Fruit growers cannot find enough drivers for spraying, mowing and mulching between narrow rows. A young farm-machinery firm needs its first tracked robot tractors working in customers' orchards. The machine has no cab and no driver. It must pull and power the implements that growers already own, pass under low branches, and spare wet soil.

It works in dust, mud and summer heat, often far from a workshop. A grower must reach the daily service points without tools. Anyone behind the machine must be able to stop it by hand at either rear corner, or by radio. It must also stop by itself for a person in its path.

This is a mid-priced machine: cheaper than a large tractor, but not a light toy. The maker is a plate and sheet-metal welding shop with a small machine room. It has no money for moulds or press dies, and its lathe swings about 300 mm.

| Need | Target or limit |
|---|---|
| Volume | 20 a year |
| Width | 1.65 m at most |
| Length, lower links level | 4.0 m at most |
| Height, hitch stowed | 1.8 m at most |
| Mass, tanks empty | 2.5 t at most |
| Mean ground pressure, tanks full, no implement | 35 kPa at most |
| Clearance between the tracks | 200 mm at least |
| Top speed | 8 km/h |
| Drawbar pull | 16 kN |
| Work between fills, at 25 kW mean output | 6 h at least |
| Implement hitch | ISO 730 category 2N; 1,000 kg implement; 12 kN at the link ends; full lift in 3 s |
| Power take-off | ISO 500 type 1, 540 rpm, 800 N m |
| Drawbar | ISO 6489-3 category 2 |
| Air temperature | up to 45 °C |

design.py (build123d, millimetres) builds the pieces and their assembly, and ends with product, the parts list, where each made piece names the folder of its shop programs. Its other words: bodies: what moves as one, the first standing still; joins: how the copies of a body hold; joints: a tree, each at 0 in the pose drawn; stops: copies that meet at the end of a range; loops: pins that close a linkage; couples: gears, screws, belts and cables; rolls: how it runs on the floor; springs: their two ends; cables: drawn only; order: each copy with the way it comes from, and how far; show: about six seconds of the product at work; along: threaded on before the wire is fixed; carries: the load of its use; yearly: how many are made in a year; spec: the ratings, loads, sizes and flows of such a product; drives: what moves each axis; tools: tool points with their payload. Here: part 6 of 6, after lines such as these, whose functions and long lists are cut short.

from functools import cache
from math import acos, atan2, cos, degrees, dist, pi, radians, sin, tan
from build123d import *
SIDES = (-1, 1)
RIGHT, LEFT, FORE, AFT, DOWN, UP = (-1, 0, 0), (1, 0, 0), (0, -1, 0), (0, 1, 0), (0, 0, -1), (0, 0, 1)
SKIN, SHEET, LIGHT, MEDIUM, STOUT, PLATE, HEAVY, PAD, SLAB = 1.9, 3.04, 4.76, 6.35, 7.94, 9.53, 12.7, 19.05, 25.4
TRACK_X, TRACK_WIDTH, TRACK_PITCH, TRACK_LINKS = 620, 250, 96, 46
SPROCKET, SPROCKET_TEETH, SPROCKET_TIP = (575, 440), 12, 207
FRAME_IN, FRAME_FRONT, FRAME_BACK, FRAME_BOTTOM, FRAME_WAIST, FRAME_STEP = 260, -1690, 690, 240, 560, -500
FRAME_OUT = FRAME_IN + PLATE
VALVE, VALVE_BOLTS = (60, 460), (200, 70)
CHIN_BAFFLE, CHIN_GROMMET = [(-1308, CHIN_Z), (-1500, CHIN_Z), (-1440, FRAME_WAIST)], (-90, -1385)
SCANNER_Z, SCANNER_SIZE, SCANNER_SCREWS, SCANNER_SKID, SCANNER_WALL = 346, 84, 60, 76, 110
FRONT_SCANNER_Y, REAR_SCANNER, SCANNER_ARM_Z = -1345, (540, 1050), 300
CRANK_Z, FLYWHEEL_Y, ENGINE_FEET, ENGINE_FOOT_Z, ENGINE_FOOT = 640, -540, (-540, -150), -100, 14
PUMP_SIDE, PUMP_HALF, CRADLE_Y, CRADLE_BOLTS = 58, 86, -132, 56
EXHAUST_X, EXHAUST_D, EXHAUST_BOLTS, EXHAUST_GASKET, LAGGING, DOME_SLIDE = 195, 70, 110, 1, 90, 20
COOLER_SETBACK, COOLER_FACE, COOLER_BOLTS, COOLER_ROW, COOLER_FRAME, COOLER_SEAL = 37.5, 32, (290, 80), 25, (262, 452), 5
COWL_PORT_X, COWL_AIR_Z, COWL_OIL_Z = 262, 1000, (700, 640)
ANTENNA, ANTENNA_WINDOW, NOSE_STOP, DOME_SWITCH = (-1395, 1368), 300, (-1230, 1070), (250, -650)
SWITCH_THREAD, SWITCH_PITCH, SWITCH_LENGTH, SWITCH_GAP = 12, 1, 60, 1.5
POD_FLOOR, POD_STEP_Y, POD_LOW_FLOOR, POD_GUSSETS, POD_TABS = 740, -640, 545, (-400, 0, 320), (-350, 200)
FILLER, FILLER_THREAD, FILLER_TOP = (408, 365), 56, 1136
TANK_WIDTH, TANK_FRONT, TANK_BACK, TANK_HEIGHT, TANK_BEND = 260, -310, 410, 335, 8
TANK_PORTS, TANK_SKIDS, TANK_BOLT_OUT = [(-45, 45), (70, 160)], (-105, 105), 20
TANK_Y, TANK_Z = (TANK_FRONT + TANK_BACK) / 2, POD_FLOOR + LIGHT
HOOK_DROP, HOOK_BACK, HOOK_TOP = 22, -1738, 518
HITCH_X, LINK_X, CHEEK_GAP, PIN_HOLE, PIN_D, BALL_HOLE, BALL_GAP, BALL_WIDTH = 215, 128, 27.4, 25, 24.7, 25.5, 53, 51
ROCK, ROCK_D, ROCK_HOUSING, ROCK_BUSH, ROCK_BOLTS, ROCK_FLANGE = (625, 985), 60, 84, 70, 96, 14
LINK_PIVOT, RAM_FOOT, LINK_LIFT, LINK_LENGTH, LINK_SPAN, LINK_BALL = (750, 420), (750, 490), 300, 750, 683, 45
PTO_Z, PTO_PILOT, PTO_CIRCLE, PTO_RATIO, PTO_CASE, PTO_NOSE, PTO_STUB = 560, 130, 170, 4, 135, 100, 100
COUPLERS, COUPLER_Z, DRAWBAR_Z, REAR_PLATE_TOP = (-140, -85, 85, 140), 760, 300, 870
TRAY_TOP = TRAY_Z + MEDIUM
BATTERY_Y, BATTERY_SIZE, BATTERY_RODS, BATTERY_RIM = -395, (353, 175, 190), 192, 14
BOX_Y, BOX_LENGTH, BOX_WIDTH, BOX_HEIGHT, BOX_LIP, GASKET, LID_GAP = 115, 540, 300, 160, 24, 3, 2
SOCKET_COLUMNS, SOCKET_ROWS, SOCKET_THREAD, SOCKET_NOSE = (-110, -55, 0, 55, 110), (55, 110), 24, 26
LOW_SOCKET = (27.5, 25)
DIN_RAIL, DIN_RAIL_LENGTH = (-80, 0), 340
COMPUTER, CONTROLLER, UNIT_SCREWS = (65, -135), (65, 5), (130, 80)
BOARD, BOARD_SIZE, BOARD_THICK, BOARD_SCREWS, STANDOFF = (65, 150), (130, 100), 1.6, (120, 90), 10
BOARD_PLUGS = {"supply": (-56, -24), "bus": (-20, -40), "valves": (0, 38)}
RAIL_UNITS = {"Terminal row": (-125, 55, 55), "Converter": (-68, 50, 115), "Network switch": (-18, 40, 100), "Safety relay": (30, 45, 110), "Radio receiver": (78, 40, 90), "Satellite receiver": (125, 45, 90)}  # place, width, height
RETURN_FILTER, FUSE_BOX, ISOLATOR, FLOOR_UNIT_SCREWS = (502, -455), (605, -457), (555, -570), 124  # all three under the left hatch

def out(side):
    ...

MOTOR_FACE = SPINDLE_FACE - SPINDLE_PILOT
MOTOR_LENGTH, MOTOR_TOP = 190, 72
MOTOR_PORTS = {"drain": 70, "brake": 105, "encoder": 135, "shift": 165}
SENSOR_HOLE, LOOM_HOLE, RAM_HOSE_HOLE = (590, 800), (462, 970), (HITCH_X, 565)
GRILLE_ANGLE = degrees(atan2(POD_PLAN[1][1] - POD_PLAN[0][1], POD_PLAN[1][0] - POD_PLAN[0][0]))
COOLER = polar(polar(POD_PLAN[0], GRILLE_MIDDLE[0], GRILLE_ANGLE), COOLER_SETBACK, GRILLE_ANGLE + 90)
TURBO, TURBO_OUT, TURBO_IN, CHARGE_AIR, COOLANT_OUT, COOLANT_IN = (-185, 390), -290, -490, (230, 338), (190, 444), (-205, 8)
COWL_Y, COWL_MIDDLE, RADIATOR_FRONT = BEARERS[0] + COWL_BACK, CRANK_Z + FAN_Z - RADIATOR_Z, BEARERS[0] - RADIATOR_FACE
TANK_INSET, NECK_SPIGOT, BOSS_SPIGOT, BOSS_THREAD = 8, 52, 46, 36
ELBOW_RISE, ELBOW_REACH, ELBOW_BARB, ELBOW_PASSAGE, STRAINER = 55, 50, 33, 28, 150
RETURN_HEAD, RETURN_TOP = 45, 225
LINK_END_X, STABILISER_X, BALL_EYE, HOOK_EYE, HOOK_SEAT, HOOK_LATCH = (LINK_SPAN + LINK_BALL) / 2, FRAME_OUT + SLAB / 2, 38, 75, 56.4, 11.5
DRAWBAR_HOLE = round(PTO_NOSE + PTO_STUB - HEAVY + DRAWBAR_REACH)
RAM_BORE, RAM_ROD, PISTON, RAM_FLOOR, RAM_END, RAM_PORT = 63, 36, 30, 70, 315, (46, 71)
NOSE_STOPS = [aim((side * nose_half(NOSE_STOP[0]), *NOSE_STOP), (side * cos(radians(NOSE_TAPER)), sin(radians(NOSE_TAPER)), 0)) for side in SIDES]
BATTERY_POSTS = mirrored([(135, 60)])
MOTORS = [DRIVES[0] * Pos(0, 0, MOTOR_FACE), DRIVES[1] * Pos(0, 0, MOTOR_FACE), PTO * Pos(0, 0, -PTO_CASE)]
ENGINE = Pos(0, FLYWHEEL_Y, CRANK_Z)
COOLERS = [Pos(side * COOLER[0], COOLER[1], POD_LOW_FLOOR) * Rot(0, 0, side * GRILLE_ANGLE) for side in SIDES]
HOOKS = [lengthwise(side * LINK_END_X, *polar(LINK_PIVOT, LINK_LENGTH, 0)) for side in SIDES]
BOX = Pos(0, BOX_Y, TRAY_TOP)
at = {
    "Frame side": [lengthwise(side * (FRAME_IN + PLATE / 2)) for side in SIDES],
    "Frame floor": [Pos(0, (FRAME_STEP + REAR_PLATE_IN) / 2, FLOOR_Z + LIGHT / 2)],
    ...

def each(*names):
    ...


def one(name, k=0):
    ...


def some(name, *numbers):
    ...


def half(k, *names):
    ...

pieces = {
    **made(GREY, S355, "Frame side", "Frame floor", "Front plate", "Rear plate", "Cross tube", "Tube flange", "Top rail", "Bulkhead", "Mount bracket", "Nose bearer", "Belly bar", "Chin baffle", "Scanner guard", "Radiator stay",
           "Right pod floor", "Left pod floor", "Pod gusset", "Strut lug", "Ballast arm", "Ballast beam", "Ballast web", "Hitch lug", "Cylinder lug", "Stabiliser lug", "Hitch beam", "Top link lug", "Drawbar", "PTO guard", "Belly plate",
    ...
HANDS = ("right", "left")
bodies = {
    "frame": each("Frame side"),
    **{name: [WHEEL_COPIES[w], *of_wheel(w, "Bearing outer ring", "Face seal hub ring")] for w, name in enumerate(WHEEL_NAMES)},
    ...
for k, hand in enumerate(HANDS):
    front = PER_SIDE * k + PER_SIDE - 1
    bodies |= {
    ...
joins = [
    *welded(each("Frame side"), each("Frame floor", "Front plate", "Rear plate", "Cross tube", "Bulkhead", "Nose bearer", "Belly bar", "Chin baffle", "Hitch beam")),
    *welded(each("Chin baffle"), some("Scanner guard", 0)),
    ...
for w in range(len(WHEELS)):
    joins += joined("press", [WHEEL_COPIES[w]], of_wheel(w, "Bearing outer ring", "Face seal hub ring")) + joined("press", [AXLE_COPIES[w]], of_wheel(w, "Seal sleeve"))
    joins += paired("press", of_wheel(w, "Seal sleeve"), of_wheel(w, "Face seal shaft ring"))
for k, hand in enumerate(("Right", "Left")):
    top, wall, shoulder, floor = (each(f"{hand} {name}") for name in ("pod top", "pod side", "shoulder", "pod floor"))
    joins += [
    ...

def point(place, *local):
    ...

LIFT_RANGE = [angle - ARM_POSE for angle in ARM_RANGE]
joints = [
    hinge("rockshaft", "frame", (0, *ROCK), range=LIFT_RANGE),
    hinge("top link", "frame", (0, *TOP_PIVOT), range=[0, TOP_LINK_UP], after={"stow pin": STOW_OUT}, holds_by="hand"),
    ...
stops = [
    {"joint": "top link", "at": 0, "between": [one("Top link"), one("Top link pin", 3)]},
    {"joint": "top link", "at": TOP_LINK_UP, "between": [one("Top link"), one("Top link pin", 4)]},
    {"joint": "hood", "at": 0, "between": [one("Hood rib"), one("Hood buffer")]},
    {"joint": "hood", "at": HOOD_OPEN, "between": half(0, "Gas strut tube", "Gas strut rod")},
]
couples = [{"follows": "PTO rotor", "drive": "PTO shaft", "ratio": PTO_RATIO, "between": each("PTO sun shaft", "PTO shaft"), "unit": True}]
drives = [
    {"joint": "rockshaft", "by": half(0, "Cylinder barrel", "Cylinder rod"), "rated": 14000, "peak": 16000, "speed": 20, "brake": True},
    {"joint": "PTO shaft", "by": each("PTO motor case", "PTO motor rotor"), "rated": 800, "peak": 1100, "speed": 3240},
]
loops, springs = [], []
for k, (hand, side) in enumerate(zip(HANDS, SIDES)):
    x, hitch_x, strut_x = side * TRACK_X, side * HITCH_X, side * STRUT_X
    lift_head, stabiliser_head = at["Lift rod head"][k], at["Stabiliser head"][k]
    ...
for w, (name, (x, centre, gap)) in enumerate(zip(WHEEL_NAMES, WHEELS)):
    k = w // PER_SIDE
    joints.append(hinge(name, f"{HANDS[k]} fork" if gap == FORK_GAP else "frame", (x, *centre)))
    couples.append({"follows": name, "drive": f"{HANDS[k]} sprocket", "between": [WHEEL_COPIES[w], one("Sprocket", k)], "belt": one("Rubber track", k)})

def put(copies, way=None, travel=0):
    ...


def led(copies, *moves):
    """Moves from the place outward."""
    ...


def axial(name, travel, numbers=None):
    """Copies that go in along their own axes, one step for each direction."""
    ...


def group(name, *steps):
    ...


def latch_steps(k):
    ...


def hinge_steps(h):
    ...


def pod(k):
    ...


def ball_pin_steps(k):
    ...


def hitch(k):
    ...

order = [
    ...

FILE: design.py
    *[step for k, side in enumerate(SIDES) for step in (
        group(f"{HANDS[k]} rock bearing", put(half(k, "Rock bearing")), put(half(k, "Rock bush"), out(-side), 70)), put([f"@{HANDS[k]} rock bearing"], out(side), 80),
        put(half(k, "Rock bearing bolt"), out(side), 50), put(half(k, "Grease nipple"), UP, 20), *hitch(k))],
    put(each("Angle sensor"), LEFT, 30), put(each("Sensor screw"), LEFT, 30),
    *ball_pin_steps(3), *ball_pin_steps(4), put(each("Top link"), (0, 1, 1), 160), *ball_pin_steps(2), put(each("Stow pin"), LEFT, 100),
    group("tray", put(each("Tray")), put(each("Battery seat"), UP, 20), put(each("Battery rod"), UP, 40), put(each("Rod nut"), DOWN, 30)), put(["@tray"], UP, 320), put(each("Tray bolt, thread lock"), UP, 320),
    group("control box", put(each("Box tub")), put(each("Box end"), UP, 180), put(each("Standoff"), DOWN, 20), put(each("Clinch nut")[16:-4], DOWN, 20),
          *[led(nuts, (0, 0, -8), (0, way * 40, 0)) for nuts, way in ((each("Clinch nut")[-4:-2], -1), (each("Clinch nut")[-2:], 1))], *axial("Socket", 40), *axial("Socket nut", 20),
          put(each("Driver board"), UP, 170), put(each("Board screw"), UP, 170)),
    put(["@control box"], UP, 320), put(each("DIN rail", "Navigation computer", "Machine controller"), UP, 300), put(each("Box screw, thread lock"), UP, 300), put(each(*RAIL_UNITS), UP, 300),
    put(each("Lid gasket"), UP, 140), put(each("Lid spacer"), UP, 140), put(each("Box lid"), UP, 140), put(each("Lid screw"), UP, 140),
    put(each("Battery"), UP, 300), put(each("Battery clamp"), UP, 100), put(each("Battery nut"), UP, 100),
    put(each("Dome switch"), UP, 70), put(each("Switch nut"), DOWN, 60),
    *pod(0), *pod(1),
    group("exhaust", put(each("Exhaust pipe")), put(each("Exhaust lagging"), RIGHT, 120), put(each("Exhaust flange"), RIGHT, 30)),
    put(each("Exhaust gasket"), LEFT, 20), put(["@exhaust"], LEFT, 40), put(each("Exhaust screw, ceramic thread lock"), LEFT, 120),
    group("nose", put(each("Nose wrap")), put(each("Nose tab"), DOWN, 140), put(each("Nose deck"), UP, 40), put(each("Nose baffle"), DOWN, 700), *axial("Stop button", 50, [2, 3]), *axial("Panel nut", 45, [5, 6])),
    put(["@nose"], FORE, 1500), put(each("Nose bolt, thread lock"), DOWN, 140),
    group("dome", put(each("Dome wrap")), put(each("Dome tab"), DOWN, 60), put(each("Switch target"), UP, 20), put(each("Dome hook"), AFT, 40), put(each("Dome top"), UP, 40),
          put(each("Dome tape"), UP, 40), put(each("Dome skin"), UP, 40)),
    led(["@dome"], (0, DOME_SLIDE, 0), (0, 0, 340)), put(each("Dome knob"), UP, 40),
    group("hood", put(each("Hood")), put(each("Hood end", "Hood rib"), DOWN, 240), put(each("Hood stringer"), DOWN, 240), *latch_steps(2),
          *[step for k, side in enumerate(SIDES) for step in (
              put(half(k, "Gas strut tube", "Gas strut rod"), out(-side), 40), put(some("Strut pin", 2 * k + 1), out(-side), 40), put(some("E-clip", 2 * k + 1), FORE, 15))]),
    led(["@hood"], (0, 25, 0), (0, 0, 260)), *hinge_steps(4), *hinge_steps(5),
    *[step for k, side in enumerate(SIDES) for step in (
        led(some("Strut pin", 2 * k), (-side * 32, 0, 0), (0, 0, -410), (side * 160, 0, 0), (0, 600, 0)), led(some("E-clip", 2 * k), (0, -15, 0), (0, 0, -410), (side * 100, 0, 0), (0, 600, 0)))],
    *[led(each("Ballast weight")[k::2], (0, 0, HOOK_DROP + 2), (0, -300, 0)) for k in (0, 1)], put(each("Ballast bolt"), RIGHT, 280), put(each("Ballast nut"), LEFT, 50),
]


# ---- Cables and hoses

BEND_RATIO = 3.3
LOOP_HOSE, LOOP_BEND = 28, 120  # compact spiral hose DN 19 for 420 bar, and its least bend: 106 l/min run at 6 m/s


def run(d, finish, *path, radius=0):
    """A cable through corners, each rounded to that radius or to a little over three diameters."""
    path, radius = [Vector(corner) for corner in path], radius or BEND_RATIO * d
    ways = [(b - a).normalized() for a, b in zip(path, path[1:])]
    marks = [(path[0], ways[0])]
    for corner, before, after in zip(path[1:], ways, ways[1:]):
        turn = radians(before.get_angle(after)) / 2
        crown = corner + (after - before).normalized() * radius * (1 / cos(turn) - 1)
        marks += [(corner - before * radius * tan(turn), before), (crown, (before + after).normalized()), (corner + after * radius * tan(turn), after)]
    marks.append((path[-1], ways[-1]))
    return {"d": d, "finish": finish, "through": [["frame", [round(v, 2) for v in spot], [round(v, 4) for v in way]] for spot, way in marks]}


def loop_hose(*path):
    return run(LOOP_HOSE, "black rubber", *path, radius=LOOP_BEND)


def hose(d, *path):
    return run(d, "black rubber", *path)


def loom(d, *path):
    return run(d, "dark grey plastic", *path)


def live(d, *path):
    return run(d, "#c0281e plastic", *path)


def on_side(side, *path):
    return [(side * x, y, z) for x, y, z in path]


def socket_at(way, column, row):
    """Across and up in the front (-1) or rear (1) wall of the control box. Row 2 is the single socket under the others."""
    return (way * LOW_SOCKET[0], LOW_SOCKET[1]) if row == 2 else (SOCKET_COLUMNS[column], SOCKET_ROWS[row])


def from_socket(way, column, row, reach):
    """Out of a socket, and so far on."""
    (x, z), y = socket_at(way, column, row), BOX_Y + way * (BOX_LENGTH / 2 + SOCKET_NOSE)
    return (x, y, TRAY_TOP + z), (x, y + way * reach, TRAY_TOP + z)


def to_motor(side, port, y, z):
    """Out through the frame's window at (y, z), and down to a port on top of a travel motor."""
    x = TRACK_X + MOTOR_FACE - MOTOR_PORTS[port]
    return on_side(side, (x, y, z), (x, SPROCKET[0], z), (x, SPROCKET[0], SPROCKET[1] + MOTOR_TOP))


def to_rear_scanner(side):
    """Out through the frame's window, over the travel motor, and along the scanner's arm."""
    (x, y), lane, over = REAR_SCANNER, 445, SCANNER_ARM_Z + HEAVY / 2 + 3.5
    plug = y + SCANNER_SIZE / 2
    return on_side(side, (170, 502, 700), (170, 502, 578), (300, 502, 578), (300, 640, 578), (lane, 790, 420), (lane, 790, over), (lane, y - 40, over), (lane, plug, SCANNER_Z), (x - SCANNER_SIZE / 2, plug, SCANNER_Z))


def ram_hose(k, *path):
    """On through the rear plate to the port under a cylinder's piston, which swings with the barrel."""
    port = point(at["Cylinder barrel"][k], 0, -RAM_PORT[0], RAM_PORT[1])
    line = hose(14, *path, (port[0], 540, 660), (port[0], 600, port[2]), port)
    line["through"][-1][0] = f"{HANDS[k]} barrel"
    return line


def to_cooler(k, height, depth=32):
    return point(COOLERS[k], 0, depth + 85, height), point(COOLERS[k], 0, depth, height)


PUMP_FOOT, PUMP_TOP = CRANK_Z - PUMP_HALF, CRANK_Z + 122
VALVE_TOP, VALVE_BACK, STEM_Y, FUSE_TOP, SWITCH_Z = VALVE[1] + 50, VALVE[0] + 120, TANK_FRONT + TANK_INSET - 48, POD_FLOOR + 70, POD_FLOOR + 30
ELBOW_X, ELBOW_Y, LOW_STEM = point(at["Suction elbow"][0], ELBOW_REACH, 0, ELBOW_RISE)
FEED_X, BACK_X, HIGH_STEM = TANK_PORTS[0][0] - FILLER[0], TANK_PORTS[1][0] - FILLER[0], TANK_Z + TANK_PORTS[1][1]
POST_X, POST_Y, POST_Z = BATTERY_POSTS[0][0], BATTERY_Y + BATTERY_POSTS[0][1], TRAY_TOP + BATTERY_SIZE[2] - 2
HEAD_X, HEAD_Y = RETURN_FILTER
COOLER_LEAD = (COOLER[0] - COWL_PORT_X) / cos(radians(GRILLE_ANGLE))

(FAR_STOP_TAIL, STOP_TAIL), SWITCH_TAIL = [point(stop, 0, 0, -32) for stop in NOSE_STOPS], point(at["Dome switch"][0], 0, 0, -SWITCH_LENGTH)

cables = [
    # Battery to isolator, starter and fuse box; alternator to the isolator's battery side; returns; fuse box to the engine controller, and from there to the fuel pump
    live(14, (POST_X, POST_Y, POST_Z), (POST_X, POST_Y, 1085), (POST_X, -560, 1085), (538, -660, 1010), (538, -660, SWITCH_Z), (538, -606, SWITCH_Z)),
    live(14, (572, -606, SWITCH_Z), (572, -720, SWITCH_Z), (470, -745, 860), (270, -625, 935), (-172, -625, 935), (-172, -700, 880), (-172, -700, 720), (-172, -760, 720)),
    live(10, (591, -570, SWITCH_Z), (635, -570, SWITCH_Z), (635, FUSE_BOX[1] - 48, SWITCH_Z)),
    live(10, (215, -1105, 830), (215, -1060, 830), (280, -990, 850), (280, -760, 850), (400, -595, SWITCH_Z), (519, -595, SWITCH_Z)),
    loom(14, (-POST_X, POST_Y, POST_Z), (-POST_X, POST_Y, 1085), (-POST_X, -548, 1085), (-POST_X, -548, 791)),
    loom(8, (222, -715, 554), (222, -715, 590), (265, -800, 590), (265, -800, FRAME_WAIST)),
    loom(8, (625, -480, FUSE_TOP), (625, -480, 845), (625, -628, 845), (490, -628, 845), (350, -700, 840), (300, -780, 815), (260, -990, 810), (215, -1010, 810), (165, -1010, 810)),
    loom(6, (165, -985, 845), (200, -985, 845), (200, -568, 856), (-530, -568, 856), (-530, -568, 803)),
    # Front sockets: supply, engine controller, front scanner, antenna, the nose's left stop button, the dome's switch, the three pump controls
    loom(12, *from_socket(-1, 4, 1, 70), (235, -251, 956), (235, -380, 956), (595, -380, 956), (595, -435, 880), (595, -435, FUSE_TOP)),
    loom(10, *from_socket(-1, 3, 1, 70), (55, -251, 1060), (55, -545, 1060), (250, -650, 1055), (250, -760, 760), (250, -1010, 760), (165, -1010, 760)),
    loom(6, *from_socket(-1, 0, 1, 75), (-110, -256, 790), (-245, -380, 740), (-245, -400, 590), (-245, -1230, 590), (-245, -1230, 480), (*CHIN_GROMMET, 480), (*CHIN_GROMMET, SCANNER_Z),
         (-SCANNER_SIZE / 2, CHIN_GROMMET[1], SCANNER_Z)),
    loom(6, *from_socket(-1, 2, 1, 70), (0, -251, 1102), (0, -480, 1102), (240, -640, 1102), (240, -1220, 1102), (240, -1220, 1300), (298, -1290, 1300), (298, ANTENNA[0], 1300),
         (0, ANTENNA[0], 1300), (0, ANTENNA[0], ANTENNA[1] - 14)),
    loom(6, *from_socket(-1, 2, 0, 104), (20, -285, 1102), (20, -470, 1102), (256, -628, 1102), (256, -1120, 1102), (256, -1180, STOP_TAIL[2]), (256, *STOP_TAIL[1:]), STOP_TAIL),
    loom(5, *from_socket(-1, 0, 2, 95), (-LOW_SOCKET[0], -276, 1065), (-225, -276, 1065), (-225, -560, 1035), (*SWITCH_TAIL[:2], 1035), SWITCH_TAIL),
    loom(7, *from_socket(-1, 1, 0, 40), (-55, -221, 805), (-15, -395, 805), (-15, -395, PUMP_TOP)),
    loom(7, *from_socket(-1, 3, 0, 34), (55, -215, 825), (15, -200, 800), (15, -200, PUMP_TOP)),
    loom(7, *from_socket(-1, 1, 1, 75), (-55, -256, 825), (-104, -200, 795), (-104, 35, 795), (-104, 35, 692)),
    # Rear sockets: encoder of the power take-off, valve block, angle encoder, both rear scanners
    loom(6, *from_socket(1, 1, 0, 35), (-55, 446, 760), (0, 407, 700), (0, 407, PTO_Z + MOTOR_TOP)),
    loom(12, *from_socket(1, 3, 0, 45), (55, 456, 800), (55, 60, 800), (200, -40, 800), (200, -40, VALVE_TOP)),
    loom(6, *from_socket(1, 3, 1, 85), (242, 496, 956), (242, 496, 800), (242, *SENSOR_HOLE), (335, *SENSOR_HOLE), (335, *ROCK), (FRAME_OUT + ROCK_FLANGE + 18, *ROCK)),
    loom(6, *from_socket(1, 2, 0, 91), (-60, 502, 730), *to_rear_scanner(-1)),
    loom(6, *from_socket(1, 0, 2, 91), (60, 502, 730), *to_rear_scanner(1)),
    # From the nose's left stop button on to the right one, in series, between fan guard and air cleaner
    loom(6, (*STOP_TAIL[:2], STOP_TAIL[2] + 7.5), (268, STOP_TAIL[1], STOP_TAIL[2] + 7.5), (268, STOP_TAIL[1], 1155), (-268, STOP_TAIL[1], 1155), (-268, *FAR_STOP_TAIL[1:]), FAR_STOP_TAIL),
    # The horn's two cores go on from the right fan's plug
    loom(5, *to_cooler(0, 275, 90)[::-1], (-440, -680, 835), (-FUSE_BOX[0], -620, 835), (-FUSE_BOX[0], FUSE_BOX[1], 835), (-FUSE_BOX[0], FUSE_BOX[1], POD_FLOOR + 62)),
    # Power take-off: its loop, the motor's drain, charge oil from the filter, and case oil on to the travel pump
    *[loop_hose((x, -40, 582), (x, -40, 460), (x, 150, 460), (x, 290, 545), (x, point(MOTORS[2], 0, 0, -MOTOR_LENGTH)[1], 545)) for x in (-18, 18)],
    hose(14, (0, 472, PTO_Z + MOTOR_TOP), (0, 472, 725), (25, 380, 725), (25, 80, 750), (25, 80, 698)),
    hose(14, (-160, 150, 480), (-125, 150, 480), (-64, 100, 480), (-64, 100, 582)),
    hose(16, (PUMP_HALF, -20, 650), (150, -20, 650), (150, -130, 650), (PUMP_SIDE, -130, 650)),
    # Oil from the tank to charge pump and gear pump; through the charge filter; to the valve block
    hose(42, (ELBOW_X, ELBOW_Y, LOW_STEM), (215, ELBOW_Y, LOW_STEM), (125, ELBOW_Y, 690), (PUMP_SIDE, ELBOW_Y, 690)),
    hose(28, (PUMP_SIDE, -245, 700), (155, -245, 700), (155, 150, 675), (41, 150, 675)),
    hose(18, (-PUMP_SIDE, -200, 615), (-190, -200, 615), (-190, 138, 615), (-190, 138, 505)),
    hose(18, (-PUMP_SIDE, -240, 650), (-220, -240, 650), (-220, 162, 650), (-220, 162, 505)),
    hose(16, (41, 195, 635), (140, 195, 635), (203, 100, 635), (203, 100, VALVE_TOP)),
    # Both coolers and the valve block's own return to the return filter, and from it to the tank
    hose(28, *to_cooler(0, 457)[::-1], (-300, -630, 1002), (120, -630, 1002), (280, -540, 940), (390, -475, 940), (HEAD_X - RETURN_HEAD, -475, 940)),
    hose(28, *to_cooler(1, 457)[::-1], (420, -700, 960), (HEAD_X - 20, -600, 935), (HEAD_X - 20, HEAD_Y - RETURN_HEAD, 935)),
    hose(22, (242, -45, VALVE_TOP), (242, -45, 600), (247, -535, 600), (247, -535, 890), (400, -478, 890), (HEAD_X - RETURN_HEAD, -478, 890)),
    hose(32, *[(FILLER[0] + TANK_PORTS[1][0], y, HIGH_STEM) for y in (HEAD_Y + RETURN_HEAD, STEM_Y)]),
    # Charge oil from the filter's outlet to the valve block's section for brake release and speed shift
    hose(12, (-205, VALVE_BACK, 470), (-205, 240, 470), (100, 240, 470), (160, 240, 435), (235, 240, 435), (235, VALVE_BACK, 435)),
    # Valve block to brakes, speed shifts, cylinders and couplers
    hose(10, (247, VALVE_BACK, 495), (247, 225, 495), (247, 300, 600), (247, 465, 600), *to_motor(1, "brake", 465, 600)),
    hose(10, (227, VALVE_BACK, 495), (227, 250, 495), (227, 320, 550), (227, 490, 550), *to_motor(1, "shift", 490, 550)),
    hose(10, (205, VALVE_BACK, 495), (205, 215, 495), (205, 262, 605), (-245, 262, 605), (-245, 465, 600), *to_motor(-1, "brake", 465, 600)),
    hose(10, (205, VALVE_BACK, 470), (205, 295, 470), (205, 295, 630), (-222, 295, 630), (-222, 390, 550), (-222, 490, 550), *to_motor(-1, "shift", 490, 550)),
    ram_hose(1, (HITCH_X, 160, VALVE_TOP), (HITCH_X, 160, 660)),
    ram_hose(0, (245, 160, VALVE_TOP), (245, 160, 690), (245, 275, 690), (-HITCH_X, 275, 690)),
    *[hose(14, (242, y, VALVE_TOP), (242, y, COUPLER_Z), (x, y, COUPLER_Z), (x, FRAME_BACK - 36, COUPLER_Z)) for x, y in zip(COUPLERS, (-10, 30, 70, 110))],
    # Fuel from the right tank through filter and pump to the engine, and back
    hose(12, (FEED_X, STEM_Y, LOW_STEM), (FEED_X, -395, LOW_STEM), (-405, HEAD_Y, 830), (-405, HEAD_Y, 910), (47 - HEAD_X, HEAD_Y, 910)),
    hose(12, (-HEAD_X, HEAD_Y - 47, 910), (-HEAD_X, -570, 910), (-644, -570, 910), (-644, -570, 778), (-600, -570, 778)),
    hose(12, (-510, -570, 778), (-420, -570, 778), (-420, -595, 878), (215, -595, 878), (215, -780, 875), (135, -780, 875)),
    hose(10, (150, -760, 960), (195, -760, 960), (195, -680, HIGH_STEM), (195, -575, HIGH_STEM), (BACK_X, -575, HIGH_STEM), (BACK_X, STEM_Y, HIGH_STEM)),
    # Coolant and charge air
    *[hose(36, point(ENGINE, x, y, z), (x, COWL_Y, CRANK_Z + z)) for (x, z), y in ((COOLANT_OUT, -600), (COOLANT_IN, -630))],
    *[hose(45, *on_side(side, *[point(ENGINE, CHARGE_AIR[0], y, CHARGE_AIR[1]) for y in (start, -580)], *[(COWL_PORT_X, y, COWL_AIR_Z) for y in (COWL_Y + 60, COWL_Y)])) for side, start in zip(SIDES, (-487, -520))],
]
for k, side in enumerate(SIDES):
    column, port_x, gauge = 4 * k, TRACK_X + MOTOR_FACE - MOTOR_LENGTH + 25, point(at["Tank gauge"][k], 0, 0, 22)
    cables += [
        # The closed loop of a track and its drain; case oil to the radiator, and on to the cooler; fan, encoder, stop button and tank gauge
        *[loop_hose(*on_side(side, (40, y + 185 * k, PUMP_FOOT), (40, y + 185 * k, low), (40, 395, low), (port_x, 395, z), (port_x, SPROCKET[0] - 58, z)))
          for y, low, z in ((-370, 430, SPROCKET[1] + 25), (-440, 398, SPROCKET[1] - 25))],
        hose(16, *on_side(side, (PUMP_SIDE, -130, 575), (145, -130, 575), (145, 440, 575)), *to_motor(side, "drain", 440, 575)),
        hose(28, *on_side(side, (PUMP_SIDE, -440, 690), (220, -440, 690), (220, -640, 690), (COWL_PORT_X, -800, COWL_OIL_Z[0]), (COWL_PORT_X, COWL_Y, COWL_OIL_Z[0]))),
        hose(28, (side * COWL_PORT_X, COWL_Y, COWL_OIL_Z[1]), *[point(COOLERS[k], -side * reach, 0, COWL_OIL_Z[1] - POD_LOW_FLOOR) for reach in (COOLER_LEAD, COOLER_FRAME[0] / 2)]),
        loom(8, *from_socket(-1, column, 0, 35), *on_side(side, (235, -216, 901), (235, -420, 901), (320, -420, 901), (320, -470, 790), (320, -740, 785)), *to_cooler(k, 240, 90)),
        loom(6, *from_socket(1, column, 0, 70), (side * SOCKET_COLUMNS[-1], 481, 630), *to_motor(side, "encoder", 481, 630)),
        loom(6, *from_socket(1, column, 1, 51), *on_side(side, (440, 462, 956), (500, 430, 950), (550, 421, 950))),
        loom(6, *from_socket(1, k + 1, 1, 58), (SOCKET_COLUMNS[k + 1] + side * 45, 469, 978), (side * 330, 469, 978), (*gauge[:2], 978), (*gauge[:2], gauge[2] + 17)),
    ]


def socket_tail(way, column, row):
    x, z = socket_at(way, column, row)
    return [(x, way * (BOX_LENGTH / 2 - depth), z) for depth in (12, 32 if row == 1 else 46)]


def terminal(name, k):
    """The k-th terminal on top of a unit in the control box."""
    if name in RAIL_UNITS:
        y, _, top = RAIL_UNITS[name]
        return [(DIN_RAIL[0] - 24 + 12 * (k % 5), y + (-12, 12, 0)[k // 5], SKIN + top)]
    (x, y), top = {"Navigation computer": (COMPUTER, 60), "Machine controller": (CONTROLLER, 42)}[name]
    return [(x - 42 + 12 * (k % 8), y + (-30, 30, 0)[k // 8], SKIN + top)]


def board_plug(name):
    return [(BOARD[0] + BOARD_PLUGS[name][0], BOARD[1] + BOARD_PLUGS[name][1], STANDOFF + BOARD_THICK)]


SUPPLY_TAIL, SUPPLY_TERMINAL = socket_tail(-1, 4, 1)[0], terminal("Terminal row", 0)[0]
cables.append(loom(8, *[point(BOX, *corner) for corner in (SUPPLY_TAIL, (SUPPLY_TAIL[0], -205, SUPPLY_TAIL[2]), (SUPPLY_TERMINAL[0], -180, SUPPLY_TAIL[2]), (*SUPPLY_TERMINAL[:2], 95), SUPPLY_TERMINAL)]))
SCANNER_SOCKETS = [(-1, 0, 1), (1, 2, 0), (1, 0, 2)]
LEADS = [
    # From the battery: the converter, the controller's power outputs, and the relay's contacts
    (terminal("Terminal row", 1), terminal("Converter", 1)),
    (terminal("Terminal row", 2), terminal("Machine controller", 0)),
    (terminal("Terminal row", 3), terminal("Safety relay", 3)),
    # The logic rail
    *[(terminal("Converter", k), terminal(name, 0)) for k, name in ((3, "Navigation computer"), (4, "Radio receiver"), (9, "Network switch"), (6, "Satellite receiver"))],
    (terminal("Converter", 7), terminal("Safety relay", 12)),
    (terminal("Converter", 8), terminal("Machine controller", 17)),
    *[(socket_tail(*socket), terminal("Converter", k)) for k, socket in zip((10, 12, 14), SCANNER_SOCKETS)],
    # Signals, and the safe rail
    (terminal("Network switch", 3), terminal("Navigation computer", 8)),
    (terminal("Network switch", 6), terminal("Satellite receiver", 2)),
    (terminal("Navigation computer", 9), terminal("Machine controller", 1)),
    (terminal("Radio receiver", 1), terminal("Safety relay", 5)),
    (terminal("Radio receiver", 3), terminal("Machine controller", 9)),
    (terminal("Safety relay", 7), terminal("Machine controller", 8)),
    (terminal("Safety relay", 6), board_plug("supply")),
    (terminal("Machine controller", 15), board_plug("bus")),
    (socket_tail(1, 3, 0), board_plug("valves")),
    (socket_tail(-1, 2, 1), terminal("Satellite receiver", 7)),
    (terminal("Satellite receiver", 1), terminal("Radio receiver", 9)),
    *[(socket_tail(*socket), terminal("Safety relay", k)) for k, socket in ((1, (1, 0, 1)), (2, (1, 4, 1)), (4, (-1, 2, 0)), (9, (-1, 3, 1)), (11, (-1, 0, 2)), *zip((0, 8, 14), SCANNER_SOCKETS))],
    *[(socket_tail(*socket), terminal("Network switch", k)) for k, socket in zip((1, 5, 9), SCANNER_SOCKETS)],
    *[(socket_tail(-1, x, row), terminal("Machine controller", k + 2)) for k, (x, row) in enumerate(((0, 0), (1, 1), (1, 0), (3, 1), (3, 0), (4, 0)))],
    *[(socket_tail(1, x, row), terminal("Machine controller", k)) for k, x, row in ((10, 0, 0), (11, 1, 0), (12, 3, 1), (13, 4, 0), (14, 2, 1), (16, 1, 1))],
]
for k, (start, end) in enumerate(LEADS):
    lane = 138 + 4.2 * (k % 6)
    cables.append(loom(4, *[point(BOX, *corner) for corner in (*start, (*start[-1][:2], lane), (*end[-1][:2], lane), *end)]))

product = {
    "name": "Tracked agricultural robot tractor",
    "yearly": 20,
    "pieces": pieces,
    "bodies": bodies,
    "joins": joins,
    "joints": joints,
    "stops": stops,
    "loops": loops,
    "couples": couples,
    "springs": springs,
    "drives": drives,
    "rolls": {"along": FORE, "wheels": [[f"{hand} sprocket", one("Sprocket", k)] for k, hand in enumerate(HANDS)]},
    "tools": [{"on": one("Hook end", k), "at": point(HOOKS[k], 0, -HOOK_SEAT / 2, 0), "payload_kg": 500} for k in (0, 1)],
    # Supply rails
    #   Battery rail, 12 V: battery 95 Ah, through the isolator. It feeds the starter (400 A, 70 mm2) and the fuse box (150 A, 25 mm2). Its return is the engine block, strapped to the frame.
    #     The alternator (120 A, 25 mm2) charges through a fuse link on the isolator's battery stud, so it never runs without the battery.
    #   Fused rails, 12 V, each with its own return: control box 50 A (10 mm2), engine controller 25 A. In the box, the terminal row feeds the converter, the machine
    #     controller's power outputs and the safety relay's contacts.
    #   Logic rail, 12 V 10 A, from the buffered converter, which rides through cranking: computer, switch, both receivers, the three scanners, the safety relay's own supply
    #     and the machine controller's logic, 66 W in all.
    #   Safe rail, 12 V 2 x 8 A, through two contacts of the safety relay: pump controls and driver board. The four stop buttons, the radio stop, the dome's switch and
    #     the scanners open it; the pumps then centre, and the springs set the brakes. The third contact lies in the engine controller's run line, and stops the engine.
    #     The rear scanners watch the lanes behind the tracks and the ground beside them; their fields are switched with hitch height and implement.
    # Drivers and inputs
    #   Track motors: a travel pump section each, whose coils (1.5 A) hang on the machine controller. Power take-off motor: its own pump, likewise.
    #   Hitch cylinders, couplers, brake release and speed shift: the valve block, whose eight coils (1 A each) hang on the fused high-side switches of the driver board.
    #   Motor encoders, the rockshaft's angle encoder and both tank gauges: inputs of the machine controller. Cooler fans (10 A each) and horn (1 A): its outputs. Engine controller and driver board: CAN.
    #   Each of them has a cable to a socket in the control box, and a lead from there to its driver.
    #   Fuel pump (2 A): the engine controller's lift pump output, which is live only while the engine cranks or runs. Without it the pump's valve shuts the line.
    "cables": cables,
    "order": order,
    "show": [
        {"move": {"rockshaft": LIFT_RANGE[1]}, "seconds": 1.2},
        {"move": {"roll": 700}, "seconds": 1.3},
        {"move": {"rockshaft": LIFT_RANGE[0], "PTO shaft": 360}, "seconds": 1.5},
        {"move": {"roll": 1900, "PTO shaft": 2160}, "seconds": 2, "steady": True},
    ],
    "carries": [{"on": each("Hook end"), "newtons": 12000}],
    "spec": {
        "grams": 2240000,
        "size": [3590, 1490, 1450],
        "volts": 12,
        "ambient": 45,
        "flows": [{"of": fluid, "bar": 0.1, "in": point(at["Filler neck"][k], 0, 0, 10), "out": point(at[stem][0], 0, 0, 25), "bore": clear}
                  for k, (fluid, stem, clear) in enumerate((("diesel", "Fuel stem", 5), ("oil", "Suction elbow", 26)))],
        "work": [{"drive": "rockshaft", "by": "fluid", "out": "right lower link.turn", "travel": 62, "newtons": 12000 * LINK_LENGTH, "rated": 14000000}],
        "loads": [{"on": one("Drawbar"), "newtons": 16000, "way": AFT, "at": [0, FRAME_BACK + DRAWBAR_HOLE, DRAWBAR_Z]}, {"joint": "PTO shaft", "newton_metres": 800}],
    },
}
